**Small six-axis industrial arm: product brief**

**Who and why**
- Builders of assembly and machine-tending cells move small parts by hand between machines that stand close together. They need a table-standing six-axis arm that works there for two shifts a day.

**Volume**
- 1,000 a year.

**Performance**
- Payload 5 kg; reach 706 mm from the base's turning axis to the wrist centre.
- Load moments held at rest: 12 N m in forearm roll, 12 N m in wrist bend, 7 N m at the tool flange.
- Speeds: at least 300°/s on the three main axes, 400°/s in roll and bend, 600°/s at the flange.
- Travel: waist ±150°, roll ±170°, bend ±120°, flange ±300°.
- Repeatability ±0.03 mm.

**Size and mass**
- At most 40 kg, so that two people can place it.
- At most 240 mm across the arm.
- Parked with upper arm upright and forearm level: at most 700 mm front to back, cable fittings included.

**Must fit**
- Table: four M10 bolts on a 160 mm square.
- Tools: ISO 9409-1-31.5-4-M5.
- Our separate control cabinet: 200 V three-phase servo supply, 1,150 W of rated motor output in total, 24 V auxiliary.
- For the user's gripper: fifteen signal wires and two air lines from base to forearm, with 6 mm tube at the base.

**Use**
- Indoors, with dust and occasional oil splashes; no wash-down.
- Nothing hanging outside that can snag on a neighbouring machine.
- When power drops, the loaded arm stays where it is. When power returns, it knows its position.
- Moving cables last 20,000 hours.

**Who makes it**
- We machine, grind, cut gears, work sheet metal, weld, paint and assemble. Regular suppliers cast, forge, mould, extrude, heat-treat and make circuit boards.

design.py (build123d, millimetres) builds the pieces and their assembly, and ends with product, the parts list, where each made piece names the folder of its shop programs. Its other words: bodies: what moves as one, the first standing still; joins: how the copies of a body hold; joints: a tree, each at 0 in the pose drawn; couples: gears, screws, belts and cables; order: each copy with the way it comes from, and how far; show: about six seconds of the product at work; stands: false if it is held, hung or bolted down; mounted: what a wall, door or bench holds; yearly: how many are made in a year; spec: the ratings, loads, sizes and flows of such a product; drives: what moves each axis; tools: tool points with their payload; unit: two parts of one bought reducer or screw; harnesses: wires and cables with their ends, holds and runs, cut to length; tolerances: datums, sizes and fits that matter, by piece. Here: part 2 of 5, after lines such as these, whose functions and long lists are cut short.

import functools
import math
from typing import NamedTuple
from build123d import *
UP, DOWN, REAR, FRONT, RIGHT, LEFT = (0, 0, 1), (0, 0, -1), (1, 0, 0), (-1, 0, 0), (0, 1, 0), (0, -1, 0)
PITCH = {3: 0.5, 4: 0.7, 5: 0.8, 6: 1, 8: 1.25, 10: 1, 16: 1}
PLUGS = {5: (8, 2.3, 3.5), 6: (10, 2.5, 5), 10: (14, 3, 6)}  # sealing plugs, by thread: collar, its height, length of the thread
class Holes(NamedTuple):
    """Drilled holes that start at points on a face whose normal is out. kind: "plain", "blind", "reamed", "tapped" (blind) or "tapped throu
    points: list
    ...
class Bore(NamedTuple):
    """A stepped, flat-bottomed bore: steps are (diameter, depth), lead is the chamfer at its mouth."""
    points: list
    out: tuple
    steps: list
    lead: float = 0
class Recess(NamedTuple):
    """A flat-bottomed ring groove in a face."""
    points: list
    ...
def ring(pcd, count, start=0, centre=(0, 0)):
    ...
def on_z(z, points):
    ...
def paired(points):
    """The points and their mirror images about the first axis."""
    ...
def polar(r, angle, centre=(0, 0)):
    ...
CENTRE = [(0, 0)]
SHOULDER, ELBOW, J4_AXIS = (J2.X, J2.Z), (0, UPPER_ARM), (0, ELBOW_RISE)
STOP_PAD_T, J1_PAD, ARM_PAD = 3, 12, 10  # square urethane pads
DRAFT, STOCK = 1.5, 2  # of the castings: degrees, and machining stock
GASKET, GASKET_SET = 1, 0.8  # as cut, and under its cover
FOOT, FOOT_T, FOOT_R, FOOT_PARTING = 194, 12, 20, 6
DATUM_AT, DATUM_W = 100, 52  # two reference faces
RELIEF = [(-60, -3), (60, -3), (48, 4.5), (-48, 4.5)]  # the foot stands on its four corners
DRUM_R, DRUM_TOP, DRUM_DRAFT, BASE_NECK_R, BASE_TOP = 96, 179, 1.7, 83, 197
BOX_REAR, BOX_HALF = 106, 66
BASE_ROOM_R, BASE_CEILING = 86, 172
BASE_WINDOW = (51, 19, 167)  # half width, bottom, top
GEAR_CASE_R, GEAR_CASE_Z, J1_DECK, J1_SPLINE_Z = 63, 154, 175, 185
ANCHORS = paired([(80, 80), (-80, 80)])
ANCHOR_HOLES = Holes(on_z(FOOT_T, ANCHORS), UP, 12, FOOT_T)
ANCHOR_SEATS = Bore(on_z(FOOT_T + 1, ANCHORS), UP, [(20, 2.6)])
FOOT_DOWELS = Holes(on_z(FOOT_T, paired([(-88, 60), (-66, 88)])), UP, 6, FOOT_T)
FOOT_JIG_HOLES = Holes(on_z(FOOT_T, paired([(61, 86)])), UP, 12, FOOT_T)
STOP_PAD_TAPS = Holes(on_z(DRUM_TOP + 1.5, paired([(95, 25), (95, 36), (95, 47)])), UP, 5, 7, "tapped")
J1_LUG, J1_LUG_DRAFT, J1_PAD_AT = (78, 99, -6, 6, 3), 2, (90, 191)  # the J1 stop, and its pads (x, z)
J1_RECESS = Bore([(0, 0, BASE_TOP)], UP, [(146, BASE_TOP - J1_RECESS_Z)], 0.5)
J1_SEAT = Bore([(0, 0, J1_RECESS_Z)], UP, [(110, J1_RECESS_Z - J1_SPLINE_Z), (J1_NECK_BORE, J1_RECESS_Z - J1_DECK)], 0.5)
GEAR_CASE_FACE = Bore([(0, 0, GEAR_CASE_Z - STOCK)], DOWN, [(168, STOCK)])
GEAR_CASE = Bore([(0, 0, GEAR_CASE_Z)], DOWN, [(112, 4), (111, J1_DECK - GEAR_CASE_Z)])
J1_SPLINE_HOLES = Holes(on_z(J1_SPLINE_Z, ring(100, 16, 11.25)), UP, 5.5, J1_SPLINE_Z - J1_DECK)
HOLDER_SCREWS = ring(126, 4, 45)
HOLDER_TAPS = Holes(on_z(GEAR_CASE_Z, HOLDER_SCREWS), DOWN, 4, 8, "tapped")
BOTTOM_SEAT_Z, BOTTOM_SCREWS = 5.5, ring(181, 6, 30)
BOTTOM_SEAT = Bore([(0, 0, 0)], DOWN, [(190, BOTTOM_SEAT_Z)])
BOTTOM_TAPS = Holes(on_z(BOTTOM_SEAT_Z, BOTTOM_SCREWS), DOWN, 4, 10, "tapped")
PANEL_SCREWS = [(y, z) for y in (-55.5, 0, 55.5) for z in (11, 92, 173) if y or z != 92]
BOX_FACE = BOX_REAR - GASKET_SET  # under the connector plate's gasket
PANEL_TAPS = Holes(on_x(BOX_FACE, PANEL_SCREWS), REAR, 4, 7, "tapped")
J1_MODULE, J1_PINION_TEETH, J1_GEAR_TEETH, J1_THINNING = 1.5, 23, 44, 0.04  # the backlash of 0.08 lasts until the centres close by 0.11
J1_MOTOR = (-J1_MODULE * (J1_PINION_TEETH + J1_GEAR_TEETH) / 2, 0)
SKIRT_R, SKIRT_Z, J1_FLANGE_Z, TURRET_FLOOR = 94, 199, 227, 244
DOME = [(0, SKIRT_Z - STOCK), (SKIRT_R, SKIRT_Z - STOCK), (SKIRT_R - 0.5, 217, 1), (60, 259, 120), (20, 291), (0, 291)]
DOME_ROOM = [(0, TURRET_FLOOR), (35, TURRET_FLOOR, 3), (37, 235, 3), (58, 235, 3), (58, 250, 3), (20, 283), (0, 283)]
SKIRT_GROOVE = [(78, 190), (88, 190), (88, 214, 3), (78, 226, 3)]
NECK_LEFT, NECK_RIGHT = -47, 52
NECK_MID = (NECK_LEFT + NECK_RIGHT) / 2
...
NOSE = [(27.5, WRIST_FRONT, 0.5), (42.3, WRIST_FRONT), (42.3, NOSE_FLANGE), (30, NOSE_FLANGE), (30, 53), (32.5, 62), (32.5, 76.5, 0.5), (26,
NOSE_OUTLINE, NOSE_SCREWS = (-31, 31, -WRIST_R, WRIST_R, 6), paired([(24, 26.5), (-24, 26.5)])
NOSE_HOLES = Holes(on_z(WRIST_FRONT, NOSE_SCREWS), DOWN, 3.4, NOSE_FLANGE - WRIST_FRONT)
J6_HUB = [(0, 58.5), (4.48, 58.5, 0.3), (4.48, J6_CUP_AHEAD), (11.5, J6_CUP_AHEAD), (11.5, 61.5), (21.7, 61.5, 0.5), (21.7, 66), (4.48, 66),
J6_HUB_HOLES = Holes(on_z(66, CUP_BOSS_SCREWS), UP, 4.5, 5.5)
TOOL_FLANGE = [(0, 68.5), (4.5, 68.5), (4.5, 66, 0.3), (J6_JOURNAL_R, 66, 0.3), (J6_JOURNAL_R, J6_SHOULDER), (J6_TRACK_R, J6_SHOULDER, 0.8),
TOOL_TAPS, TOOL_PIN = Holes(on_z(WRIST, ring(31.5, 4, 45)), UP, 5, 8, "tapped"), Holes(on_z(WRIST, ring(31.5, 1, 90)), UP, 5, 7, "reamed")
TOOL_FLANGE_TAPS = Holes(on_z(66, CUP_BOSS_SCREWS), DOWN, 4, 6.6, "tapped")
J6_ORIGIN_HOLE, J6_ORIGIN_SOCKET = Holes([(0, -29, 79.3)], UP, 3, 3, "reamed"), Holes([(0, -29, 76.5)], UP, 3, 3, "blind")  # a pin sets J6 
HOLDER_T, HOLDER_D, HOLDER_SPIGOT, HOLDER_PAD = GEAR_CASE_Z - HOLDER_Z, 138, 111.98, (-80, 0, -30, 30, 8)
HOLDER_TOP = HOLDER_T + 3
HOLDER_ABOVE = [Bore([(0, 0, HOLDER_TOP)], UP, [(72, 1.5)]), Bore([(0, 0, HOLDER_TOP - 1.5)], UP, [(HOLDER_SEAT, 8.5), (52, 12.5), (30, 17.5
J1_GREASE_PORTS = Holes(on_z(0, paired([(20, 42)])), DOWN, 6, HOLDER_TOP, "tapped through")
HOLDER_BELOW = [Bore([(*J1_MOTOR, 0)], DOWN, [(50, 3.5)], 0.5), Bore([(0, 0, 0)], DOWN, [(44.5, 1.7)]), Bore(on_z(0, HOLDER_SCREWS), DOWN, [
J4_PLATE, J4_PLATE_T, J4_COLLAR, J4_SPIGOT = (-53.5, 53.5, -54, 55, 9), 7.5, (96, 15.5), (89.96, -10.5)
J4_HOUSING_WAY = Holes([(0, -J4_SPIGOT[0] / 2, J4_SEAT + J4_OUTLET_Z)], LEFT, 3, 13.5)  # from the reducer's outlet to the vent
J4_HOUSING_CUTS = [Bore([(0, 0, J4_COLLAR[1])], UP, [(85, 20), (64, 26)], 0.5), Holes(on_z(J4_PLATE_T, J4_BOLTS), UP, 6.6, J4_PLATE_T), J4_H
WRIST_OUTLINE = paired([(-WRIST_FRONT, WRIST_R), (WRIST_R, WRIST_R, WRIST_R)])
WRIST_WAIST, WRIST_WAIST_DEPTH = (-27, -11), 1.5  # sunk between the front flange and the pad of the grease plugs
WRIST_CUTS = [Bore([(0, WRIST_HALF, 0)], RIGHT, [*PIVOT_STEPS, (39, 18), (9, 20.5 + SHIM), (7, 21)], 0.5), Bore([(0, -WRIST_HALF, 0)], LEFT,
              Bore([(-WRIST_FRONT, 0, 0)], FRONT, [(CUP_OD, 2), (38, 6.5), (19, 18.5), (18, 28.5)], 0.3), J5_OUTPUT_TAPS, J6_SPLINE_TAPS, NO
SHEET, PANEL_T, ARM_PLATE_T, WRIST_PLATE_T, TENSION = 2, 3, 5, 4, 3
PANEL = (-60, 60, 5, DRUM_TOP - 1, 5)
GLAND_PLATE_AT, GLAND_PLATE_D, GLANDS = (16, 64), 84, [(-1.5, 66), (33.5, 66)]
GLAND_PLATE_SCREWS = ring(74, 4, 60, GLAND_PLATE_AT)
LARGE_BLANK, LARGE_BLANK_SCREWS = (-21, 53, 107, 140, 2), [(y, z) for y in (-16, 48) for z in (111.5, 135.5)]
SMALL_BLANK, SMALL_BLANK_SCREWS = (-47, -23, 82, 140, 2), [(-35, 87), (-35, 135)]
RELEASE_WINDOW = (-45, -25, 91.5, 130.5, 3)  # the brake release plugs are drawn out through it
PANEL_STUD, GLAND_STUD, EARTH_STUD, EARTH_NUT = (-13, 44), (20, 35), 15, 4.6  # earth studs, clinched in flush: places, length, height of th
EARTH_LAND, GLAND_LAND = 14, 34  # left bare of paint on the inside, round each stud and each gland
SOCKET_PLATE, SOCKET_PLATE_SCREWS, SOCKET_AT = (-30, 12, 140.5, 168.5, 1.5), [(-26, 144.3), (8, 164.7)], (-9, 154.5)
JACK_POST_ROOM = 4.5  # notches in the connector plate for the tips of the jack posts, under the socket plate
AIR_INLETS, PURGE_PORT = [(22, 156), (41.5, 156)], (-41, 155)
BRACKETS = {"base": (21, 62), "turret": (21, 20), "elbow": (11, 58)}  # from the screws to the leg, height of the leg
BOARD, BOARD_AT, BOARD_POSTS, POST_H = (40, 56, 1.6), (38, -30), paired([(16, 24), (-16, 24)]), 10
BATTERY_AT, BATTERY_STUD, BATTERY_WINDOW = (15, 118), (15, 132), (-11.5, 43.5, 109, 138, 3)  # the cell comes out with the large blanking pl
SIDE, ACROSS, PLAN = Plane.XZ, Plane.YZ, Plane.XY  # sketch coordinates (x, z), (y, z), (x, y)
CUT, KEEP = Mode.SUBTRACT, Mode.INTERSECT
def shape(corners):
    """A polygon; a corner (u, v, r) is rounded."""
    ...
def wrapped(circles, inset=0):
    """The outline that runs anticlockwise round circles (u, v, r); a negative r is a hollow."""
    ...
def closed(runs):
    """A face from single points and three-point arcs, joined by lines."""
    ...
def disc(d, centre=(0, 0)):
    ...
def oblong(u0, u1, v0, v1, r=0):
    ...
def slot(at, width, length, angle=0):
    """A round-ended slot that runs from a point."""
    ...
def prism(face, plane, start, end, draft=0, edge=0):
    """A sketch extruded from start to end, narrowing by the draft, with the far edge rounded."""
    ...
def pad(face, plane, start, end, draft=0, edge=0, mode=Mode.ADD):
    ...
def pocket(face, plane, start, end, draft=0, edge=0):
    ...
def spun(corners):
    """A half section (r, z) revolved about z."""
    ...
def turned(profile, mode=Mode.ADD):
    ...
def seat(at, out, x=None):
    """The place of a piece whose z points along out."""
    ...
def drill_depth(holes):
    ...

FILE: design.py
def machine(*features):
    """Cuts Holes, Bores and Recesses into the part that is being built."""
    tools = []
    for f in features:
        if isinstance(f, Bore):
            r, tops = f.steps[0][0] / 2, [f.lead] + [depth for _, depth in f.steps]
            section = [(r + f.lead, 0)] * bool(f.lead) + [p for (d, depth), top in zip(f.steps, tops) for p in ((d / 2, -top), (d / 2, -depth))] + [(0, -tops[-1])]
        elif isinstance(f, Recess):
            section = [(f.outer / 2, 0), (f.outer / 2, -f.depth), (f.inner / 2, -f.depth)]
        elif f.kind == "tapped":
            core = (f.d - PITCH[f.d]) / 2
            section = [(f.d / 2, 0), (f.d / 2, -f.depth), (core, -f.depth), (core, -drill_depth(f)), (0, -drill_depth(f) - core * math.tan(math.radians(20)))]
        elif f.kind == "blind":
            section = [(f.d / 2, 0), (f.d / 2, -f.depth), (0, -f.depth - 0.3 * f.d)]
        elif f.kind == "reamed":
            core = f.d / 2 - 0.1
            section = [(f.d / 2, 0), (f.d / 2, -f.depth), (core, -f.depth), (core, -f.depth - 0.6), (0, -f.depth - 0.6 - core * math.tan(math.radians(20)))]
        else:
            section = [(f.d / 2, 0), (f.d / 2, -f.depth), (0, -f.depth)]
        tool = spun([(section[-1][0], 0), *section])
        tools += [tool.moved(seat(p, f.out)) for p in f.points]
    add(tools, mode=CUT)


def blend(part, r, where=lambda centre: True):
    """Fillets the creases that the last feature made."""
    fillet([e for e in part.edges(Select.NEW) if where(e.center())], r)


def lozenge(half, low, high, draft=DRAFT, corner=0):
    """A section (u, v) that is widest at the parting line v = 0 and leans in above and below it; corner rounds its lower end."""
    lean = math.tan(math.radians(draft))
    side = [(half + lean * low, low, *[corner] * bool(corner)), (half, 0), (half - lean * high, high)]
    return shape(side + [(-u, *rest) for u, *rest in side[::-1]])


# ================================================================ cast links: skin, room (the core) and machining
@functools.cache
def base_skin():
    with BuildPart() as skin:
        corner = math.sqrt((DRUM_R + 20) ** 2 - (BOX_HALF + 20) ** 2) + 0.5
        plan = wrapped([(0, 0, DRUM_R), (corner, -BOX_HALF - 20, -20), (120, -BOX_HALF + 12, 12), (120, BOX_HALF - 12, 12), (corner, BOX_HALF + 20, -20)])
        pad(plan, PLAN, FOOT_PARTING, DRUM_TOP, DRUM_DRAFT, 4)
        pad(oblong(90, 120, -BOX_HALF, BOX_HALF), PLAN, FOOT_PARTING, 4, 3)
        pocket(shape([(BOX_REAR + 4.2, 0), (BOX_REAR + 4.5, FOOT_PARTING), (BOX_REAR + 1.3, 182), (150, 182), (150, 0)]), SIDE, -80, 80)
        foot = oblong(-FOOT / 2, FOOT / 2, -FOOT / 2, FOOT / 2, FOOT_R)
        pad(foot, PLAN, FOOT_PARTING, FOOT_T, 2, 2.5)
        pad(foot, PLAN, FOOT_PARTING, -STOCK, 2)
        cove = spun([(90, FOOT_T - 1), (DRUM_R + 4, FOOT_T - 1), (DRUM_R + 4, FOOT_T - 0.2), (DRUM_R - 0.1, FOOT_T + 0.1, 3), (DRUM_R - 0.6, FOOT_T + 5), (90, FOOT_T + 5)])
        add(cove & prism(oblong(*[-FOOT / 2 + 2.5, FOOT / 2 - 2.5] * 2, FOOT_R), PLAN, FOOT_PARTING, 20, 2))
        for datum in (oblong(-DATUM_AT - 1.5, -90, -DATUM_W / 2, DATUM_W / 2, 3), oblong(-DATUM_W / 2, DATUM_W / 2, 90, DATUM_AT + 1.5, 3)):
            pad(datum, PLAN, FOOT_PARTING, FOOT_T, 3, 2.5)
            pad(datum, PLAN, FOOT_PARTING, 2, 3)
        for at in ANCHORS:  # a cast chamfer round each spot face
            pocket(disc(ANCHOR_SEATS.steps[0][0] + 1.8, at), PLAN, FOOT_T + 0.5, FOOT_T - 0.5, 45)
        for plane in (SIDE, ACROSS):
            pocket(shape(RELIEF), plane, -105, 99 if plane == ACROSS else 105)
        add(spun([(0, DRUM_TOP - 1), (BASE_NECK_R + 4, DRUM_TOP - 1), (BASE_NECK_R + 0.4, DRUM_TOP + 3, 8), (BASE_NECK_R, BASE_TOP + STOCK), (0, BASE_TOP + STOCK)]))
        pad(oblong(*J1_LUG), PLAN, DRUM_TOP - 1, BASE_TOP + STOCK, J1_LUG_DRAFT)
        for y0, y1 in ((19, 53), (-53, -19)):  # pads for stops that narrow the J1 range
            pad(oblong(88.5, 101.5, y0, y1, 4), PLAN, DRUM_TOP - 1, DRUM_TOP + 1.5, 10)
    return skin.part


@functools.cache
def base_room():
    half, bottom, top = BASE_WINDOW
    with BuildPart() as room:
        pad(disc(2 * BASE_ROOM_R), PLAN, -STOCK - 1, BASE_CEILING, edge=5)
        pad(oblong(-half, half, bottom, top, 6), ACROSS, 50, BOX_REAR + 6)
        pocket(disc(2 * GEAR_CASE_R), PLAN, GEAR_CASE_Z - STOCK, BASE_CEILING)
        pocket(oblong(-90, -40, -29, 29, 10), PLAN, GEAR_CASE_Z - STOCK, BASE_CEILING)
        for at in HOLDER_SCREWS:
            pocket(disc(13, at), PLAN, GEAR_CASE_Z - STOCK, BASE_CEILING)
        add(spun([(0, 140), (54, 140), (54, J1_DECK - STOCK, 3), (36, J1_DECK - STOCK), (36, J1_SPLINE_Z + STOCK), (53, J1_SPLINE_Z + STOCK), (53, 191), (71, 191, 3), (71, BASE_TOP + 3), (0, BASE_TOP + 3)]))
        pad(disc(44, J1_MOTOR), PLAN, 140, J1_DECK - 3, edge=2)
    return room.part


def make_base():
    with BuildPart() as base:
        add(base_skin())
        add(base_room(), mode=CUT)
        pad(oblong(-DATUM_AT, BOX_FACE, -DATUM_AT, DATUM_AT), PLAN, 0, BASE_TOP, mode=KEEP)
        machine(J1_RECESS, J1_SEAT, GEAR_CASE_FACE, GEAR_CASE, BOTTOM_SEAT, ANCHOR_SEATS, ANCHOR_HOLES, FOOT_DOWELS, FOOT_JIG_HOLES, STOP_PAD_TAPS, ORIGIN_SOCKET, J1_SPLINE_HOLES, HOLDER_TAPS, BOTTOM_TAPS, PANEL_TAPS)
    return base.part


def neck_plan(inset=0):
    """The neck from above: straight on past its front, with its rear corners cut."""
    half = (NECK_RIGHT - NECK_LEFT) / 2 - inset
    return shape([(u, NECK_MID + v, *r) for u, v, *r in paired([(-160, half), (65 - inset, half, 8), (77.5 - inset, half - 15, 8), (78.5 - inset, 0)])])


@functools.cache
def turret_skin():
    with BuildPart() as neck:
        for end in (NECK_LEFT - 1, NECK_RIGHT + 1):
            pad(shape([(90, 215), (90, 245.2), *NECK[2:]]), SIDE, NECK_MID, end, DRAFT)
        pad(neck_plan(), PLAN, 200, 400, mode=KEEP)
        cheeks = neck.faces().filter_by(Axis.Y)
        fillet([e for e in cheeks.edges() if e.center().X < -70 and 216 < e.center().Z < 296], 18)
    with BuildPart() as skin:
        add(spun(DOME).rotate(Axis.Z, 180))
        add(neck.part)
        blend(skin, 6)
        for end in (HEAD_LEFT - STOCK, HEAD_RIGHT + STOCK):
            pad(disc(2 * HEAD_R + 2, SHOULDER), SIDE, NECK_MID, end, 1)
        rim = [(85, SKIRT_Z - STOCK), (DOG_R, SKIRT_Z - STOCK), (DOG_R, DOG_TOP, 1.5), (85, DOG_TOP)]
        add(Solid.revolve(Plane.XZ * shape(rim), 2 * DOG_SPAN, Axis.Z).rotate(Axis.Z, 180 - DOG_SPAN))
        pad(oblong(*J1_PIN_BOSS), PLAN, DOG_TOP - 1, J1_PIN_BOSS_TOP, 5, 2)
        pad(slot((90, NECK_MID / 2), 17, 14, 180), PLAN, SKIRT_Z - STOCK, 222, 2, 2)
        pad(shape(J2_STOP), SIDE, J2_STOP_Y, NECK_LEFT + 8, -1)
        pad(shape(J2_STOP_RIB), SIDE, J2_STOP_Y, J2_STOP_RIB_Y, 3, 1)
        for end in (NECK_MID - 5, NECK_MID + 5):
            pad(oblong(*J2_MARK), SIDE, NECK_MID, end, DRAFT)
    return skin.part


@functools.cache
def turret_room():
    with BuildPart() as neck:
        pad(shape(NECK_ROOM), SIDE, NECK_MID, NECK_LEFT + 11)
        pad(shape(NECK_ROOM), SIDE, NECK_MID, NECK_RIGHT - 11)
        pad(neck_plan(10), PLAN, TURRET_FLOOR + 2, 400, mode=KEEP)
        pocket(disc(2 * HEAD_R - 4, SHOULDER), SIDE, J2_FLANGE_Y - 12, HEAD_RIGHT)
    with BuildPart() as room:
        add(spun(DOME_ROOM))
        for at in TURRET_BOSSES:
            pocket(disc(13, at), PLAN, TURRET_FLOOR - 10, TURRET_FLOOR, 3)
        add(neck.part)
        for end in (HEAD_LEFT + 10, J2_FLANGE_Y - 12):
            pad(disc(2 * HEAD_R - 12, SHOULDER), SIDE, 0, end, edge=5)
        add(Solid.extrude(HATCH.offset(-22) * shape(HATCH_WINDOW), HATCH.z_dir * 28) & prism(disc(300), PLAN, TURRET_FLOOR + 2, 400))
        add(spun([(0, SKIRT_Z - 4), (69, SKIRT_Z - 4), (69, J1_FLANGE_Z - STOCK, 3), (24, J1_FLANGE_Z - STOCK), (24, 232), (14, 236), (14, TURRET_FLOOR + 1), (0, TURRET_FLOOR + 1)]))
        for start in (15, 195):
            add(Solid.revolve(Plane.XZ * shape(SKIRT_GROOVE), 150, Axis.Z).rotate(Axis.Z, start))
        pad(disc(54, SHOULDER), SIDE, 0, HEAD_LEFT - 4)
    return room.part


def turret_cup():
    """The cast hollow that is bored out for the J2 reducer."""
    return prism(disc(106, SHOULDER), SIDE, HEAD_RIGHT + 3, J2_FLANGE_Y + STOCK, 2, 3)


def make_turret():
    with BuildPart() as turret:
        add(turret_skin())
        add(turret_room(), mode=CUT)
        pocket(disc(240), PLAN, SKIRT_Z - 5, SKIRT_Z)
        pocket(disc(2 * HEAD_R + 3, SHOULDER), SIDE, HEAD_LEFT, HEAD_LEFT - 4)
        pocket(disc(2 * HEAD_R + 3, SHOULDER), SIDE, HEAD_RIGHT, HEAD_RIGHT + 4)
        extrude(HATCH * oblong(-46, 56, -56, 56), amount=30, mode=CUT)
        machine(J1_FLANGE_ROOM, J1_FLANGE_SEAT, J2_SEAT, J2_SUPPORT_SEAT, J1_FLANGE_TAPS, J2_FLANGE_TAPS, HATCH_TAPS, DOG_TAPS, ORIGIN_HOLE, J2_ORIGIN_SOCKET, J1_PIN_SEAT, TURRET_BRACKET_TAPS, TURRET_EARTH_TAP)
        machine(J1_RELIEF, J2_RELIEF, J1_VENT, J2_INLET, J2_INLET_SEAT, J2_VENT, J2_VENT_SEAT)
    return turret.part


def pad_seat(stop):
    """The place of a dog's pad, in the upper arm."""
    (x, z), (u, w) = stop.at, polar(1, stop.angle)
    return seat((x, stop.y + math.copysign(ARM_PAD / 2, stop.y), z), (u, 0, w), RIGHT) * Pos(Z=-STOP_PAD_T)


def cast_dog(stop, lug, joint):
    with BuildPart() as block:
        pad(shape(lug), SIDE, stop.y, math.copysign(ARM_HALF - LUG_T + 3, stop.y))
        add(prism(oblong(-20, 20, -12, 12), PLAN, 0, -DOG_LENGTH).moved(pad_seat(stop)), mode=KEEP)
        pocket(disc(2 * DOG_INNER_R, joint), SIDE, -ARM_HALF, ARM_HALF)
    return block.part


@functools.cache
def arm_skin():
    with BuildPart() as forks:  # the two gaps between the cheeks
        pad(oblong(-120, 120, -100, 420), SIDE, LEFT_INNER - 4, RIGHT_INNER + 4)
        pocket(shape(MOTOR_BOX), SIDE, -100, 100)
        for y, way in ((LEFT_INNER, -1), (RIGHT_INNER, 1)):
            pocket(shape([(-130, y + way * 2.3), (0, y, 150), (130, y + way * 2.3), (130, y + way * 9), (-130, y + way * 9)]), PLAN, -110, 430)
        fillet([e for e in forks.edges() if abs(e.center().Y) > 50 and all(-50 < v.X < 72 and 60 < v.Z < 210 for v in e.vertices())], 3.5)
    with BuildPart() as skin:
        pad(wrapped(ARM_OUTLINE), SIDE, -ARM_HALF - 4, ARM_HALF + 4)
        add(forks.part, mode=CUT)
        for lugs, dogs, joint, way in ((J2_LUGS, J2_DOGS, CENTRE[0], -1), (J3_LUGS, J3_DOGS, ELBOW, 1)):
            for lug, stop in zip(lugs, dogs):
                pad(shape(lug), SIDE, way * (ARM_HALF - LUG_T + 2), way * (ARM_HALF + 4))
                add(cast_dog(stop, lug, joint))
        pad(disc(ARM_DRAIN_PAD, ARM_DRAIN_AT), SIDE, RIGHT_INNER + 2, RIGHT_INNER)
        pad(shape(paired([(-100, ARM_HALF + 1), (0, ARM_HALF + 3), (100, ARM_HALF + 1)])), PLAN, -100, 420, mode=KEEP)
        rim = SPLINE_FACE - REGISTER
        for at, register in zip((CENTRE[0], ELBOW), SPLINE_REGISTERS):  # pads for the circular splines
            add(prism(disc(register.steps[0][0] + SPLINE_PAD, at), SIDE, RIGHT_INNER + 2, rim - 3, 30) & prism(shape([(-60, 75), (-60, rim - 1), (0, rim - STOCK), (60, rim - 1), (60, 75)]), PLAN, -60, 370))
    return skin.part


def motor_window():
    return oblong(ARM_MOTOR_X - 31, ARM_MOTOR_X + 31, J2_MOTOR[1] - 32, J3_MOTOR[1] + 31.5, 6)


@functools.cache
def arm_room():
    with BuildPart() as room:
        for floor, way in ((LEFT_WEB - 1.5, -1), (RIGHT_WEB + 1.5, 1)):
            pad(wrapped(ARM_OUTLINE, ARM_WALL), SIDE, way * (ARM_HALF + 5), floor, edge=3)
        for x, z, angle in ARM_COVER_SCREWS:
            pocket(slot((x, z), 10, 12, angle), SIDE, -100, 100)
        for x, y, z in CABLE_BAR_TAPS.points + ARM_EARTH_TAP.points:
            pocket(disc(14, (x, z)), SIDE, LEFT_WEB, y, 5)
        pad(shape(MOTOR_ROOM), SIDE, LEFT_WEB - 2, RIGHT_WEB - 9, edge=2.5)
        pad(oblong(ARM_MOTOR_X - 28, ARM_MOTOR_X + 28, J2_MOTOR[1] - 29, J3_MOTOR[1] + 28, 6), SIDE, 50, RIGHT_WEB + 3)
    return room.part


def plate_seat():
    """The milled seat of both motor plates."""
    with BuildSketch() as sketch:
        add(oblong(ARM_MOTOR_X - 33, ARM_MOTOR_X + 33, J2_MOTOR[1] - 34, J3_MOTOR[1] + 34, 6))
        for x, z in (J2_MOTOR, J3_MOTOR):
            add(oblong(x - PLATE_EAR - 7, x + PLATE_EAR + 7, z - 12, z + 12, 6))
    return sketch.face()

def make_upper_arm():
    with BuildPart() as arm:
        add(arm_skin())
        add(arm_room(), mode=CUT)
        pad(oblong(-100, 100, -100, 420), SIDE, -ARM_HALF, ARM_HALF, mode=KEEP)
        for at in (CENTRE[0], ELBOW):
            pocket(disc(100, at), SIDE, SPLINE_FACE - REGISTER - 4, SPLINE_FACE - REGISTER)
        pocket(plate_seat(), SIDE, RIGHT_WEB, ARM_HALF)
        pocket(motor_window(), SIDE, RIGHT_WEB - 10, RIGHT_WEB)
        machine(*INPUT_FACES, *INPUT_SEATS, *SPLINE_REGISTERS, SUPPORT_FACES, SUPPORT_BORES, SPLINE_HOLES, SUPPORT_TAPS, ARM_ORIGIN_HOLES, *ARM_COVER_TAPS, *J2_LUG_HOLES, *J3_LUG_HOLES, ARM_PLATE_TAPS, CABLE_BAR_TAPS, ARM_EARTH_TAP, ARM_DRAIN)
    return arm.part


def arm_cover_dish(inset, low):
    """The cover's outside, or its inside if inset is the wall."""
    side, top = ARM_COVER_SIDE - 0.7 * inset, ARM_COVER_H - inset
    with BuildPart() as dish:
        pad(wrapped(ARM_OUTLINE, inset), PLAN, low, side, 2)
        lean = (side - low) * math.tan(math.radians(2))
        pad(wrapped(ARM_OUTLINE, inset + lean), PLAN, side, top, math.degrees(math.atan((ARM_COVER_BEVEL - inset) / (top - side))))
        fillet([e for e in dish.edges() if all(abs(v.Z - side) < 0.01 for v in e.vertices())], 6 - inset)
        fillet(dish.faces().sort_by(Axis.Z)[-1].edges(), 20)
    return dish.part


@functools.cache
def arm_cover_casting():
    with BuildPart() as hollow:
        add(arm_cover_dish(ARM_COVER_WALL, -STOCK))
        for x, z, angle in ARM_COVER_SCREWS:
            pocket(slot((x, z), 19, 12, angle), PLAN, ARM_COVER_H, ARM_COVER_SEAT - 3.5, 3, 2)
            pocket(slot((x, z), 11, 12, angle), PLAN, ARM_COVER_SEAT, -STOCK - 1, 3)
    with BuildPart() as cover:
        add(arm_cover_dish(0, -1))
        add(hollow.part, mode=CUT)
        for x, z, angle in ARM_COVER_SCREWS:
            pocket(slot((x, z), 12.5, 14, angle), PLAN, ARM_COVER_H, ARM_COVER_SEAT, 3)
    return cover.part


def make_left_arm_cover():
    with BuildPart() as cover:
        add(arm_cover_casting())
        split(bisect_by=Plane.XY)
        machine(*ARM_COVER_HOLES)
    return cover.part


def make_right_arm_cover():
    with BuildPart() as cover:
        mirror(make_left_arm_cover(), about=Plane.YZ)
    return cover.part


@functools.cache
def elbow_skin():
    with BuildPart() as skin:
        pad(shape(ELBOW_SIDE), SIDE, -60, 60)
        pad(lozenge(ELBOW_HALF, ELBOW_BOTTOM, 110, 1, 6), ACROSS, -70, 70, mode=KEEP)
        long_edges = [e for e in skin.edges() if abs(e.center().Y) > 50]
        fillet([e for e in long_edges if e.center().Z > 84], 15)
        pad(shape([(y, z, *r) for z, y, *r in paired([(0, ELBOW_FLANGE_HALF), (ELBOW_TOP, ELBOW_FLANGE_HALF - ELBOW_TOP * math.tan(math.radians(1)), 9)])]), ACROSS, -57, -48)  # flange of the J4 unit
        for at in TOP_BOSSES:
            pad(disc(18.5, at), PLAN, ELBOW_TOP - 16, ELBOW_TOP + 2, 5, 1)
            blend(skin, 1)
        pad(oblong(*J3_BOSS), PLAN, 45, 73, 2, 2.5)
        blend(skin, 1.5)
        pad(disc(2 * ELBOW_DRUM_R + 2), SIDE, 45, HEAD_RIGHT + STOCK, 2)
        pad(disc(96), SIDE, -50, HEAD_LEFT - STOCK, 20)
        pad(oblong(*J3_STOP), PLAN, 8, 59, 1, 1)
    return skin.part


@functools.cache
def elbow_room():
    with BuildPart() as room:
        pad(shape(ELBOW_ROOM), ACROSS, -50, ELBOW_REAR + 6)
        pad(shape(ELBOW_ROOM_SIDE), SIDE, -60, 60, mode=KEEP)
        pocket(oblong(-60, -12.5, -60, -20.5, 4), ACROSS, -50, J4_LEDGE + STOCK)  # ledges for the J4 motor plate
        pocket(oblong(22.5, 45, 3, 16, 4), ACROSS, -50, J4_LEDGE + STOCK)
        pocket(oblong(*J4_VENT_RIB), ACROSS, -50, J4_VENT_X + 7)
        pocket(oblong(-60, -34, 49, 75, 4), ACROSS, -50, J4_LEDGE)  # for the earth screw
        pad(disc(84, J4_AXIS), ACROSS, ELBOW_FRONT - 6, -44.5)
        pad(disc(65, J4_AXIS), ACROSS, -47, -20)
        pad(disc(54), SIDE, -45, HEAD_LEFT - 4)
    return room.part


def elbow_cup():
    """The cast hollow that is bored out for the J3 reducer."""
    return prism(disc(86), SIDE, HEAD_RIGHT + 3, J3_FLANGE_Y + STOCK, 2, 3)


def make_elbow_housing():
    with BuildPart() as elbow:
        add(elbow_skin())
        add(elbow_room(), mode=CUT)
        pad(oblong(ELBOW_FRONT, ELBOW_FACE, HEAD_LEFT, 80), PLAN, -70, 110, mode=KEEP)
        pocket(disc(2 * ELBOW_DRUM_R + 4), SIDE, HEAD_RIGHT, HEAD_RIGHT + 4)
        for ledge in LEDGE_SEATS:
            pocket(oblong(*ledge), ACROSS, J4_LEDGE, J4_LEDGE + STOCK)
        machine(J3_SEAT, J3_SUPPORT_SEAT, J4_PILOT, LAMP_RECESS, LAMP_TAP, TOP_TAPS, J3_FLANGE_TAPS, J3_ORIGIN_SOCKET, J4_UNIT_TAPS, ELBOW_COVER_TAPS, LEDGE_TAPS, ELBOW_EARTH_TAP)
        pocket(oblong(*J4_VENT_SEAT), PLAN, ELBOW_BOTTOM, J4_VENT_Z)
        machine(J3_RELIEF, J3_INLET, J3_INLET_SEAT, J3_VENT, J3_VENT_SEAT, J3_PASSAGE, J4_VENT, J4_VENT_PASSAGE)
    return elbow.part


def elbow_hood(side, inset):
    with BuildPart() as hood:
        pad(shape(side), SIDE, -60, 60)
        pad(shape(paired([(-30, ELBOW_HALF - inset), (60, ELBOW_HALF - 3 - inset)])), PLAN, -70, 130, mode=KEEP)
        fillet([e for e in hood.edges() if abs(e.center().Y) > 40 and e.center().X > side[0][0] + 1], 16 - inset)
    return hood.part


@functools.cache
def elbow_cover_casting():
    notches = [(y0, y1, z0, z1) for y0, y1 in ((35, 80), (-80, -35)) for z0, z1 in ((62, 110), (-80, -34))]
    with BuildPart() as hollow:
        add(elbow_hood(ELBOW_COVER_ROOM, COVER_WALL))
        for y0, y1, z0, z1 in notches:
            pocket(oblong(y0 - 4.5, y1 + 4.5, z0 - 4.5, z1 + 4.5, 9), ACROSS, 50, -21, 2)
        pocket(shape([(-30, 81), (20, 79), (20, 130), (-30, 130)]), SIDE, -60, 60)
    with BuildPart() as cover:
        add(elbow_hood(ELBOW_COVER_SIDE, 0))
        pad(shape([(-1, -60), (60, -60), (60, 82), (-1, 84)]), SIDE, -60, 60, mode=KEEP)
        for y0, y1, z0, z1 in notches:
            pocket(oblong(y0 - 1.5, y1 + 1.5, z0 - 1.5, z1 + 1.5, 6), ACROSS, 50, ELBOW_COVER_SEAT, 2)
        pad(shape([(y, z, r) for z, y, r in paired([(ELBOW_BOTTOM, 54.2, 6), (83.5, 54.2, 15)])]), ACROSS, -1, ELBOW_COVER_SEAT, 3)
        add(hollow.part, mode=CUT)
    return cover.part


def make_elbow_cover():
    with BuildPart() as cover:
        add(elbow_cover_casting())
        split(bisect_by=Plane.YZ)
        machine(*ELBOW_COVER_HOLES)
    return cover.part


def forearm_outline(end, inset=0, corner=0):
    r, top = PRONG_R - inset, FOREARM_TOP - inset
    return shape(paired([(-r, r, r - 0.5), (FOREARM_TAPER[0], r, 30 + inset), (FOREARM_TAPER[1], top, 30 - inset), (end - inset, top, corner) if corner else (end - inset, top)]))


def fork_gap(half):
    """The outline of the space between the prongs, in plan."""
    return oblong(-80, FORK_END + 1, -half, half, 8)


@functools.cache
def forearm_skin():
    with BuildPart() as outlet:
        pad(shape(OUTLET), SIDE, -30, 30)
        pad(lozenge(OUTLET_HALF + 2, -1, 80, draft=2), ACROSS, 150, 220, mode=KEEP)
        fillet([e for e in outlet.edges() if abs(e.center().Y) > 15 and e.center().X > 170 and e.center().Z > 47], 5)
    with BuildPart() as skin:
        pad(forearm_outline(FOREARM_ROOT), SIDE, -50, 50)
        pad(lozenge(FOREARM_SEAT + 2.5, -60, 60), ACROSS, -50, 240, mode=KEEP)
        for way in (1, -1):
            pocket(fork_gap(FORK_HALF + 1), PLAN, way * 52, 0, 1)
        hub = spun([(0, PRONG_INNER - 3), (PRONG_R - 4.5, PRONG_INNER - 3), (PRONG_R - 0.7, PRONG_INNER + 0.8), (PRONG_R - 0.5, FORK_HALF + 2), (0, FORK_HALF + 2)])  # its cast chamfer leaves the milled face without a square edge
        add([seat((0, 0, 0), out) * hub for out in (RIGHT, LEFT)])
        for way in (1, -1):
            pocket(oblong(-50, 50, 1 - PRONG_INNER, PRONG_INNER - 1), PLAN, way * 52, 0, 1)
        root = Pos((FOREARM_COVER_END + FOREARM_ROOT) / 2) * lozenge((FOREARM_ROOT - FOREARM_COVER_END) / 2 + STOCK, -60, 60, 1)
        add(prism(shape(ROOT_SIDE + [(-y, *rest) for y, *rest in ROOT_SIDE[::-1]]), ACROSS, 200, 240) & prism(root, SIDE, -60, 60))
        add(outlet.part)
        blend(skin, 2.5, lambda c: c.X > 170)
        for x, y, _ in AIR_PORTS.points:
            pad(oblong(178, 203, y - 6, y + 6, 4), PLAN, FOREARM_TOP - 1, FOREARM_TOP + 1, 20)
        for taps in FOREARM_PAD_TAPS:
            for x, y, z in taps.points:
                pad(disc(14, (x, y)), PLAN, z - 4 * taps.out[2], z, 20)
    return skin.part


@functools.cache
def forearm_room():
    with BuildPart() as room:
        for way in (1, -1):
            pad(oblong(FORK_END + 5, ROOT_WALL, -45, 45, 6), SIDE, 0, way * (FOREARM_LEDGE - 6), edge=3)
        pad(shape(FOREARM_WINDOW), SIDE, -FOREARM_SEAT - 4, FOREARM_SEAT + 4)
        pad(oblong(OUTLET_FRONT + 9, 201, -OUTLET_HALF + 5, OUTLET_HALF - 5, 8), PLAN, 40, OUTLET_Z + 5, edge=7)
        pad(oblong(-D_SUB_CUT[0] / 2, D_SUB_CUT[0] / 2, OUTLET_Z - D_SUB_CUT[1] / 2, OUTLET_Z + D_SUB_CUT[1] / 2, 2), ACROSS, OUTLET_FRONT - 0.5, 186)
        pad(disc(ACCESS_D), ACROSS, FORK_END - 2, FORK_END + 10)
        pad(oblong(FORK_END - 14, FORK_END + 1, -FORK_HALF + 1, FORK_HALF - 1, 6), PLAN, -52, 52)
        for x, y, _ in AIR_PORTS.points:
            pocket(slot((x, y), 14, 20, math.copysign(90, y)), PLAN, 47, AIR_SEAT_Z - STOCK, 10)
        pocket(disc(ACCESS_D + 4), ACROSS, ROOT_WALL + 1, ROOT_SEAT_X - STOCK, 30)
        for taps in FOREARM_PAD_TAPS:
            for x, y, z in taps.points:
                pocket(slot((x, y), 11, 8, 180), PLAN, z, z - 13 * taps.out[2], 3)
    return room.part


def cap_outline(play=0):
    """The flange of the wrist's two caps, squared off to pass the cover screws."""
    half = CAP_SQUARE / 2 + play
    return oblong(-half, half, -half, half, 12 + play)


def make_forearm():
    with BuildPart() as forearm:
        add(forearm_skin())
        add(forearm_room(), mode=CUT)
        pocket(oblong(-60, 60, -60, 60), ACROSS, FOREARM_ROOT, FOREARM_ROOT + 5)
        pocket(oblong(-45, 45, -PRONG_INNER, PRONG_INNER), PLAN, -45, 45)
        pocket(oblong(150, OUTLET_FRONT, -32, 32), PLAN, FOREARM_TOP, 80)
        for way in (1, -1):
            pocket(oblong(-50, FOREARM_COVER_END, -60, 60), SIDE, way * FOREARM_SEAT, way * 60)
            pocket(shape(LEDGE_POCKET), SIDE, way * FOREARM_LEDGE, way * FOREARM_SEAT)
            pocket(oblong(*AIR_SEAT), SIDE, way * AIR_SEAT_END, way * FOREARM_SEAT)
            pocket(cap_outline(0.3), SIDE, way * PRONG_FLOOR, way * FOREARM_SEAT)
        machine(ROOT_PILOT, ROOT_HOLES, *PRONG_BORES, *PRONG_TAPS, *FOREARM_COVER_TAPS, *WRIST_PLATE_TAPS, *FOREARM_PAD_TAPS, OUTLET_TAPS, FOREARM_EARTH_TAP, J4_ORIGIN_HOLE, J5_ORIGIN_HOLE)
        machine(ROOT_SEAT, AIR_PORTS, AIR_PORT_SEATS, J4_INLET, J4_INLET_SEAT, *J4_PASSAGES)
    return forearm.part


@functools.cache
def forearm_cover_casting():
    height, end = FOREARM_COVER_H, FOREARM_COVER_END - 0.5
    with BuildPart() as hollow:
        pad(forearm_outline(end, COVER_WALL, 3), PLAN, -STOCK, height - COVER_WALL, 2, 1.5)
        for x, z, angle in [*FOREARM_COVER_SCREWS, JACK_HOLE]:
            pocket(slot((x, z), 14, 10, angle), PLAN, height, FOREARM_COVER_SEAT - 3, 3)
            pocket(slot((x, z), 9, 10, angle), PLAN, FOREARM_COVER_SEAT, -STOCK - 1, 3)
    with BuildPart() as cover:
        pad(forearm_outline(end, 0, 5.5), PLAN, -1, height, 2, 4.5)
        add(hollow.part, mode=CUT)
        for x, z, angle in [*FOREARM_COVER_SCREWS, JACK_HOLE]:
            pocket(slot((x, z), 9, 10, angle), PLAN, height + 1, FOREARM_COVER_SEAT, 3)
    return cover.part


def make_forearm_cover():
    with BuildPart() as cover:
        add(forearm_cover_casting())
        split(bisect_by=Plane.XY)
        machine(*FOREARM_COVER_HOLES)
    return cover.part


# ================================================================ turned and milled pieces
def lathe_piece(profile, *features, outline=None):
    with BuildPart() as piece:
        turned(profile)
        if outline:
            pocket(Face(disc(100).outer_wire(), [outline.outer_wire()]), PLAN, 0, NOSE_FLANGE)
        if features:
            machine(*features)
    return piece.part


def flank_angle(module, teeth, r, backlash):
    """Half the angle that a 20 degree involute tooth fills at radius r."""
    base, involute = module * teeth / 2 * math.cos(math.radians(20)), lambda a: math.tan(a) - a
    return (math.pi / 2 - backlash / module) / teeth + involute(math.radians(20)) - involute(math.acos(min(base / r, 1)))


def spur_outline(module, teeth, backlash=J1_THINNING):
    root, tip = module * (teeth / 2 - 1.25), module * (teeth / 2 + 1)
    low = max(root, module * teeth / 2 * math.cos(math.radians(20)))
    runs = []
    for k in range(teeth):
        at = lambda r, way: Vector(r, 0).rotate(Axis.Z, 360 * k / teeth + way * math.degrees(flank_angle(module, teeth, r, backlash)))
        up, down = ([[at(root, way)]] * (low > root) + [[at(r, way) for r in (low, module * teeth / 2, tip + 0.1)]] for way in (-1, 1))
        runs += up + [run[::-1] for run in down[::-1]]
    return closed(runs)


def keyway(bore):
    width, depth = KEYS[bore]
    return oblong(0, bore / 2 + depth, -width / 2, width / 2)


def grooves(pitch, teeth):
    over, depth, half, _ = GROOVE[pitch]
    floor = teeth * pitch / math.pi - 2 * (over + depth - half)
    return [slot(at, 2 * half, depth, 360 * k / teeth) for k, at in enumerate(ring(floor, teeth))]


def make_j1_gear():
    with BuildPart() as gear:
        turned(J1_GEAR)
        pad(spur_outline(J1_MODULE, J1_GEAR_TEETH), PLAN, -1, 26, mode=KEEP)
        machine(J1_GEAR_HOLES)
    return gear.part


def make_j1_pinion():
    with BuildPart() as pinion:
        turned(J1_PINION)
        pad(spur_outline(J1_MODULE, J1_PINION_TEETH), PLAN, -1, 25, mode=KEEP)
        pocket(keyway(14), PLAN, 0, 13)
    return pinion.part


def holder_outline():
    with BuildSketch() as outline:
        add([disc(HOLDER_D), oblong(*HOLDER_PAD)])
        fillet([v for v in outline.vertices() if -64 < v.X < -60], 10)
    return outline.face()


def make_j1_bearing_holder():
    with BuildPart() as holder:
        pad(holder_outline(), PLAN, 0, HOLDER_T)
        pad(disc(HOLDER_SPIGOT), PLAN, HOLDER_T, HOLDER_TOP)
        chamfer(holder.faces().sort_by(Axis.Z)[-1].edges(), 0.5)
        machine(*HOLDER_ABOVE, *HOLDER_BELOW, J1_GREASE_PORTS)
    return holder.part


def make_j1_cable_tube():
    return lathe_piece(J1_TUBE)


def make_j1_stop_pin():
    return lathe_piece(J1_PIN)


def make_support_housing():
    return lathe_piece(SUPPORT, SUPPORT_HOLES)


def input_housing_holes(n):
    """Its own screws, and room for the heads of the spline screws between them."""
    circle = ring(HATS[n].spline_pcd, HATS[n].taps)
    return [Holes(on_z(INPUT_FLANGE, points), UP, d, INPUT_FLANGE) for points, d in ((circle[::2], 4.5), (circle[1::2], 7.5))]


def make_j2_input_housing():
    return lathe_piece(INPUT_HOUSINGS[2], *input_housing_holes(2))


def make_j3_input_housing():
    return lathe_piece(INPUT_HOUSINGS[3], *input_housing_holes(3))


def make_j4_housing():
    with BuildPart() as housing:
        pad(oblong(*J4_PLATE), PLAN, 0, J4_PLATE_T)
        for d, end in (J4_COLLAR, J4_SPIGOT):
            pad(disc(d), PLAN, 0, end)
        ends = housing.faces().sort_by(Axis.Z)
        chamfer(ends[0].edges() + ends[-1].edges(), 0.5)
        machine(*J4_HOUSING_CUTS, J4_HOUSING_WAY)
    return housing.part


def make_j4_spacer():
    return lathe_piece(J4_SPACER, *J4_SPACER_HOLES)


def make_j4_cable_tube():
    return lathe_piece(J4_LINER)


def make_j4_pulley():
    with BuildPart() as pulley:
        turned(J4_PULLEY)
        add([prism(groove, PLAN, -2.5, 6) for groove in grooves(3, STAGES[4].driven)], mode=CUT)
        machine(J4_PULLEY_HOLES)
    return pulley.part


def make_wrist_housing():
    with BuildPart() as housing:
        pad(shape(WRIST_OUTLINE), SIDE, -WRIST_HALF, WRIST_HALF)
        for way in (1, -1):
            pocket(oblong(*WRIST_WAIST, -WRIST_HALF, WRIST_HALF), PLAN, way * WRIST_R, way * (WRIST_R - WRIST_WAIST_DEPTH))
        machine(*WRIST_CUTS)
    return housing.part


def make_j5_sleeve():
    return lathe_piece(J5_SLEEVE, J5_SLEEVE_TAPS)


def make_j5_cap():
    return lathe_piece(J5_CAP, CAP_HOLES, J5_CAP_HOLES, J5_CAP_SEATS, outline=cap_outline())


def make_j6_input_support():
    return lathe_piece(J6_SUPPORT, J6_SUPPORT_HOLES, outline=cap_outline())


def pin_hole(teeth, r=3):
    return Holes([(r, 0, BEVEL_PINS[teeth])], REAR, 2, 2 * r)


def wrist_shaft(profile, flats, *features):
    with BuildPart() as shaft:
        add(lathe_piece(profile, *features))
        for z in flats:
            pocket(oblong(3 - FLAT, 4, -3, 3), PLAN, z - FLAT_W / 2, z + FLAT_W / 2)
    return shaft.part

def make_j5_input_shaft():
    return wrist_shaft(J5_SHAFT, J5_SHAFT_FLATS)


def make_j6_cross_shaft():
    return wrist_shaft(CROSS_SHAFT, CROSS_SHAFT_FLATS, pin_hole(BEVEL_TEETH[0]))


def make_j6_input_shaft():
    return wrist_shaft(J6_SHAFT, J6_SHAFT_FLATS, pin_hole(BEVEL_TEETH[1]))


def make_j6_bearing_retainer():
    with BuildPart() as retainer:
        turned(J6_RETAINER)
        pocket(oblong(*KEY_SLOT), PLAN, 32, 38)
    return retainer.part


def make_j6_sleeve():
    return lathe_piece(J6_SLEEVE)


def make_wrist_nose():
    return lathe_piece(NOSE, NOSE_HOLES, J6_ORIGIN_SOCKET, outline=oblong(*NOSE_OUTLINE))


def make_j6_output_hub():
    return lathe_piece(J6_HUB, J6_HUB_HOLES)


def make_tool_flange():
    return lathe_piece(TOOL_FLANGE, TOOL_TAPS, TOOL_PIN, TOOL_FLANGE_TAPS, J6_ORIGIN_HOLE)


# ================================================================ sheet pieces
def plate(outline, thickness, cutouts=(), holes=(), d=4.5, features=()):
    with BuildPart() as sheet:
        with BuildSketch():
            add(outline)
            if cutouts or holes:
                add([*cutouts, *(disc(d, at) for at in holes)], mode=CUT)
        extrude(amount=thickness)
        if features:
            machine(*features)
    return sheet.part


def d_sub_cut(at, play=0):
    w, h = (size / 2 + play for size in D_SUB_CUT)
    return oblong(at[0] - w, at[0] + w, at[1] - h, at[1] + h, 2)


def d_sub_screws(at):
    return [(at[0] + way * D_SUB_SCREWS / 2, at[1]) for way in (-1, 1)]


def panel_taps(points):
    return Holes(on_z(PANEL_T, points), UP, 4, PANEL_T, "tapped through")


CONNECTOR_PLATE_TAPS = panel_taps(GLAND_PLATE_SCREWS + LARGE_BLANK_SCREWS + SMALL_BLANK_SCREWS + SOCKET_PLATE_SCREWS)
SOCKET_PLATE_TAPS = Holes(on_z(SHEET, d_sub_screws(SOCKET_AT)), UP, 3, SHEET, "tapped through")


def make_connector_plate():
    socket = d_sub_cut(SOCKET_AT, 0.5) + slot(d_sub_screws(SOCKET_AT)[0], JACK_POST_ROOM, D_SUB_SCREWS)
    windows = [slot(GLANDS[0], 37, GLANDS[1][0] - GLANDS[0][0]), oblong(*BATTERY_WINDOW), oblong(*RELEASE_WINDOW), disc(4, PANEL_STUD), disc(EARTH_LAND + 2, GLAND_STUD), socket, *(disc(14.3, at) for at in (*AIR_INLETS, PURGE_PORT))]
    return plate(oblong(*PANEL), PANEL_T, windows, PANEL_SCREWS, features=[CONNECTOR_PLATE_TAPS])


def make_gland_plate():
    return plate(disc(GLAND_PLATE_D, GLAND_PLATE_AT), SHEET, [disc(4, GLAND_STUD), *(disc(25.3, at) for at in GLANDS)], GLAND_PLATE_SCREWS)


def make_large_blanking_plate():
    return plate(oblong(*LARGE_BLANK), SHEET, [disc(4, BATTERY_STUD)], LARGE_BLANK_SCREWS)


def make_small_blanking_plate():
    return plate(oblong(*SMALL_BLANK), SHEET, holes=SMALL_BLANK_SCREWS)


def make_socket_plate():
    return plate(oblong(*SOCKET_PLATE), SHEET, [d_sub_cut(SOCKET_AT)], SOCKET_PLATE_SCREWS, features=[SOCKET_PLATE_TAPS])


def board_posts():
    return [(BOARD_AT[0] + x, BOARD_AT[1] + y) for x, y in BOARD_POSTS]


def make_bottom_cover():
    return plate(disc(189), SHEET, [disc(3.4, at) for at in board_posts()], BOTTOM_SCREWS)


def make_turret_cover():
    return plate(shape(HATCH_OUTLINE), SHEET, holes=HATCH_SCREWS)


def make_turret_gasket():
    return plate(shape(HATCH_OUTLINE), GASKET, [shape(HATCH_WINDOW)], HATCH_SCREWS, 4.2)


def make_connector_gasket():
    return plate(oblong(*PANEL), GASKET, [oblong(-BASE_WINDOW[0], *BASE_WINDOW, 6)], PANEL_SCREWS, 4.2)


def make_elbow_gasket():
    outline, window = (shape([(y, z, r) for z, y, r in paired(corners)]) for corners in (ELBOW_GASKET, ELBOW_GASKET_WINDOW))
    return plate(outline, GASKET, [window], ELBOW_COVER_SCREWS, 4.2)


def make_arm_gasket():
    with BuildSketch() as window:
        add(wrapped(ARM_OUTLINE, ARM_WALL))
        add([slot((x, z), 10.6, 12, angle) for x, z, angle in ARM_COVER_SCREWS], mode=CUT)
    return plate(wrapped(ARM_OUTLINE), GASKET, [window.face()], ARM_COVER_POINTS, 4.2)


def motor_seat(watts, thickness, count):
    """The pilot bore and the threads for a motor's flange."""
    motor = MOTORS[watts]
    corners = ring(motor.pcd, 4, 45)
    return [Bore([(0, 0, thickness)], UP, [(motor.pilot, thickness)]), Holes(on_z(thickness, corners[::2] if count == 2 else corners[:count]), UP, 4, thickness, "tapped through")]


ARM_MOTOR_SEAT, SMALL_MOTOR_SEAT = motor_seat(400, ARM_PLATE_T, 3), motor_seat(50, WRIST_PLATE_T, 2)


def tension_slots(points, angle):
    back = Vector(TENSION / 2, 0).rotate(Axis.Z, angle)
    return [slot((u - back.X, v - back.Y), 4.5, TENSION, angle) for u, v in points]


def make_arm_motor_plate():
    quarter = [(PLATE_EAR + 6, 8, 5), (31, 8, 3), (31, 30, 5)]
    outline = shape(paired(quarter + [(-u, v, r) for u, v, r in quarter[::-1]]))
    return plate(outline, ARM_PLATE_T, tension_slots([(-PLATE_EAR, 0), (PLATE_EAR, 0)], 90), features=ARM_MOTOR_SEAT)


def make_j4_motor_plate():
    """Drawn from the pulley's side, where +x is the robot's left."""
    low, high = ((J4_MOTOR[0] - y, z - J4_MOTOR[1]) for y, z in J4_PLATE_SCREWS)
    outline = wrapped([(-17, -17, 4), (low[0], low[1] - 1.5, 5), (low[0], low[1] + 1.5, 5), (17, 17, 4), (high[0], high[1] + 1.5, 5), (high[0], high[1] - 1.5, 5)])
    return plate(outline, WRIST_PLATE_T, tension_slots([low, high], 90), features=SMALL_MOTOR_SEAT)


def make_wrist_motor_plate():
    return plate(oblong(-20.5, 20.5, -40, 40, 5), WRIST_PLATE_T, tension_slots(paired([(0, WRIST_PLATE_EAR)]), 0), features=SMALL_MOTOR_SEAT)


def make_j4_pulley_washer():
    return plate(disc(42), 1, [disc(J4_BORE)], J4_INPUT_SCREWS, 3.4)


def make_arm_cable_bar():
    low, high = CABLE_BAR_ENDS
    return plate(slot((0, low), 12, high - low, 90), SHEET, holes=[(0, low), (0, high)])


def cable_bracket(reach, height):
    """An angle with a narrow leg, to which the harness is tied."""
    with BuildPart() as bracket:
        pad(shape([(6, 0), (6, SHEET), (-reach, SHEET, SHEET), (-reach, height), (-reach - SHEET, height), (-reach - SHEET, 0, 2 * SHEET)]), SIDE, -5, 5)
        pad(oblong(-6, 6, -11, 11, 2), PLAN, 0, SHEET)
        machine(Holes(on_z(SHEET, paired([(0, 6)])), UP, 4.5, SHEET))
    return bracket.part


def make_base_cable_bracket():
    return cable_bracket(*BRACKETS["base"])


def make_turret_cable_bracket():
    return cable_bracket(*BRACKETS["turret"])


def make_elbow_cable_bracket():
    return cable_bracket(*BRACKETS["elbow"])


def make_battery_board():
    width, length, thickness = BOARD
    return plate(oblong(-width / 2, width / 2, -length / 2, length / 2), thickness, holes=BOARD_POSTS, d=3.2)


# ================================================================ bought pieces
def rod(d, start, end, mode=Mode.ADD, at=(0, 0)):
    pad(disc(d, at), PLAN, start, end, mode=mode)


def hexagon(flats, start, end, mode=Mode.ADD):
    pad(shape(ring(flats / math.cos(math.pi / 6), 6, 30)), PLAN, start, end, mode=mode)


def tube(bore, d, start, end, lead=0, mode=Mode.ADD):
    edge = (lead,) * bool(lead)
    turned([(bore / 2, start), (d / 2, start, *edge), (d / 2, end, *edge), (bore / 2, end)], mode)


def shaft_key(d, start, length):
    width, depth = KEYS[d]
    pad(slot((0, start + width / 2), width, length - width, 90), ACROSS, d / 2 - 2, d / 2 + depth - 0.3)


def threads(*patterns):
    """The tapped holes of a bought piece."""
    return [{"male": False, "d": h.d, "pitch": PITCH[h.d], "from": list(p), "to": list(Vector(p) - Vector(h.out) * h.depth)} for h in patterns for p in h.points]


def axial_thread(d, pitch, start, end, male=True):
    return {"male": male, "d": d, "pitch": pitch, "from": [0, 0, start], "to": [0, 0, end]}


CAP_HEADS, BUTTON_HEADS = {3: (5.5, 2.5), 4: (7, 3), 5: (8.5, 4), 6: (10, 5)}, {3: (5.7, 1.65, 2), 4: (7.6, 2.2, 2.5)}


def make_cap_screw(d, length):
    head, key = CAP_HEADS[d]
    with BuildPart() as screw:
        turned([(0, -length), (d / 2, -length), (d / 2, 0), (head / 2, 0), (head / 2, d, d / 10), (0, d)])
        hexagon(key, 0.45 * d, d, CUT)
    return screw.part


def make_button_screw(d, length):
    head, height, key = BUTTON_HEADS[d]
    with BuildPart() as screw:
        turned([(0, -length), (d / 2, -length), (d / 2, 0), (head / 2, 0), (head / 2, 0.15 * height), (0.455 * head, 0.4 * height), (0.22 * head, height), (0, height)])
        hexagon(key, 0.3 * height, height, CUT)
    return screw.part


def make_set_screw(d, length):
    with BuildPart() as screw:
        turned([(0, -length), (d / 2, -length, 0.12 * d), (d / 2, 0), (0, 0)])
        hexagon(d / 2, -0.39 * d, 0, CUT)
    return screw.part


def make_port_plug(d):  # its sealing ring is drawn in one with the collar
    collar, height, length = PLUGS[d]
    with BuildPart() as plug:
        turned([(0, -length), (d / 2, -length, 0.5), (d / 2, 0), (collar / 2, 0), (collar / 2, height, 0.4), (0, height)])
        hexagon(d / 2, 0.2, height, CUT)
    return plug.part


def make_grease_plug():
    with BuildPart() as plug:
        turned([(0, -5), (2.5, -5, 0.6), (2.5, 0), (3.9, 0), (3.9, 1), (4.7, 1), (4.7, 4, 0.6), (0, 4)])
        hexagon(8, -7, 5, KEEP)
    return plug.part


def make_stop_pad(size):
    return plate(oblong(-size / 2, size / 2, -size / 2, size / 2, 1), STOP_PAD_T)


def make_clinch_stud(length):
    return lathe_piece([(0, 0), (2, 0), (2, length, 0.45), (0, length)])


def make_ring(bore, d, height, lead=0):
    """A washer, shim or bush."""
    with BuildPart() as part:
        tube(bore, d, 0, height, lead)
    return part.part


def make_spring_pin(length):
    return make_ring(1.2, 2, length, 0.2)


BEARINGS = {"684": (4, 9, 4), "686": (6, 13, 5), "626": (6, 19, 6), "6901": (12, 24, 6), "6902": (15, 28, 7), "6809": (45, 58, 7), "6810": (50, 65, 7), "4005": (40, 51, 5)}
THRUST_BALLS = {"6809": 3}  # ball diameter where the balls alone hold a sliding ring along its axis; the row is drawn as one ring


def make_inner_ring(code):
    bore, d, width = BEARINGS[code]
    land = bore / 2 + 0.16 * (d - bore)
    with BuildPart() as inner:
        add(lathe_piece([(bore / 2, 0, 0.25), (land, 0), (land, width), (bore / 2, width, 0.25)]))
        if code in THRUST_BALLS:
            with Locations((0, 0, width / 2)):
                Torus(land + 0.2, THRUST_BALLS[code] / 2)
    return inner.part


def make_outer_ring(code):
    bore, d, width = BEARINGS[code]
    land = bore / 2 + 0.16 * (d - bore) + 0.2
    with BuildPart() as outer:
        add(make_ring(2 * land, d, width, 0.3))
        if code in THRUST_BALLS:
            with Locations((0, 0, width / 2)):
                Torus(land, 0.51 * THRUST_BALLS[code], mode=CUT)
    return outer.part


def make_lip_seal(shaft, d, width):
    """The air side lies on z = 0."""
    section = [(0.3, 0), (0.93, 0), (1, 0.1), (1, 0.9), (0.93, 1), (0.72, 1), (0.72, 0.3), (0.4, 0.3), (0.35, 0.9), (0.2, 0.9), (0, 0.7), (0, 0.65), (0.2, 0.3)]
    return lathe_piece([(shaft / 2 + across * (d - shaft) / 2, along * width) for across, along in section])


def motor_section(motor):
    """The square body, fluted at its corners for the flange screws."""
    with BuildSketch() as section:
        RectangleRounded(motor.square, motor.square, 4)
        add([slot(at, 7.6, 10, 45 + 90 * k) for k, at in enumerate(ring(motor.pcd, 4, 45))], mode=CUT)
    return section.face()


def motor_sockets(watts):
    """The mouths of the power and the encoder socket, beside the encoder and facing the tail."""
    motor = MOTORS[watts]
    return [(5 - motor.square / 2, way * (motor.square / 8 + 1), motor.encoder - motor.length - 7) for way in (-1, 1)]


def make_motor_stator(watts):
    motor = MOTORS[watts]
    half, back = motor.square / 2, motor.brake + motor.encoder - motor.length
    with BuildPart() as stator:
        pad(oblong(-half, half, -half, half, motor.square / 10), PLAN, -motor.flange, 0)
        pad(motor_section(motor), PLAN, back, -motor.flange)
        tube(motor.shaft, motor.pilot, -1, 2.5, 0.3)
        rod(motor.shaft + 3.4, back, 3, CUT)
        rod(motor.rotor[0] + 1, back, -motor.flange - 3, CUT)
        machine(Holes(on_z(0, ring(motor.pcd, 4, 45)), UP, 4.5, motor.flange))
    return stator.part


def make_motor_brake(watts):
    motor = MOTORS[watts]
    back = motor.encoder - motor.length
    with BuildPart() as brake:
        pad(motor_section(motor), PLAN, back, back + motor.brake)
        rod(motor.shaft + 0.4, back, 0, CUT)
        for x, y, z in motor_sockets(watts):
            pad(oblong(x - 4.4, x + 4.4, y - 5.8, y + 5.8), PLAN, back, z)
            pocket(oblong(x - 3.6, x + 3.6, y - 5.1, y + 5.1), PLAN, z + 6.2, z)
    return brake.part


def make_motor_encoder(watts):
    motor = MOTORS[watts]
    half, back = motor.square / 2, motor.encoder - motor.length
    with BuildPart() as encoder:
        pad(disc(motor.square - 2), PLAN, back, -motor.length, edge=2)
        pocket(oblong(-half, 10.5 - half, -half, half), PLAN, back, -motor.length)
        rod(motor.shaft + 0.4, back - 11, back, CUT)
    return encoder.part


MOTOR_END_TAP = Holes([(0, 0, 19)], UP, 4, 18)


def make_motor_rotor(watts):
    motor = MOTORS[watts]
    with BuildPart() as rotor:
        rod(motor.shaft, motor.encoder - motor.length - 10, motor.shaft_length)
        rod(motor.rotor[0], -motor.flange - 4 - motor.rotor[1], -motor.flange - 4)
        if motor.shaft in KEYS:
            rod(motor.shaft + 3, -motor.flange - 4, ARM_PULLEY_Y - RIGHT_WEB)
            shaft_key(motor.shaft, 8, 10)
            machine(MOTOR_END_TAP)
        else:
            rod(motor.shaft + 3, -motor.flange - 4, 2.5)
            pocket(oblong(motor.shaft / 2 - FLAT, 5, -4, 4), PLAN, 4, motor.shaft_length)
    return rotor.part


def make_hat_flexspline(n):
    """The flexspline with the outer ring of the crossed roller bearing."""
    hat = HATS[n]
    cup, race, (body, length) = hat.bore / 2 - 0.3, hat.spline_od / 2 + 0.3, hat.body
    with BuildPart() as flexspline:
        turned([(cup - 0.8, 0), (hat.od / 2, 0, 0.5), (hat.od / 2, hat.flange), (body / 2, hat.flange), (body / 2, length), (race, length), (race, 1.5), (cup, 1.5), (cup, hat.length - 3), (cup - 0.8, hat.length - 3)])
        machine(Holes(on_z(hat.flange, ring(hat.pcd, hat.holes)), UP, hat.hole, hat.flange))
        if n == 1:  # its oil seal sits in the outer ring
            shaft, d, width = SEALS["J1 oil seal"]
            tube(shaft, d, length - width, length, mode=CUT)
    return flexspline.part


def spline_taps(n):
    hat = HATS[n]
    return Holes(on_z(hat.length, ring(hat.spline_pcd, hat.taps, 11.25 * (n == 1))), UP, hat.tap, 2 * hat.tap + 1)


def make_hat_circular_spline(n):
    """The circular spline with the inner ring of the crossed roller bearing."""
    hat = HATS[n]
    return lathe_piece([(hat.bore / 2, 2), (hat.spline_od / 2, 2), (hat.spline_od / 2, hat.length, 0.5), (hat.bore / 2, hat.length, 0.3)], spline_taps(n))


J1_INPUT_TAPS = Holes(on_z(57, J1_GEAR_SCREWS), UP, 3, 8)


def make_j1_wave_generator():
    return lathe_piece([(15.5, -7), (22.5, -7, 0.5), (22.5, 0), (24, 0), (24, 26), (39.7, 26, 1), (39.7, 39), (24, 39), (24, 57, 0.5), (15.5, 57)], J1_INPUT_TAPS)


def input_end_tap(n):
    return Holes([(0, 0, HATS[n].length + ARM_PULLEY_Y - SPLINE_FACE + 12)], UP, 5, 20)
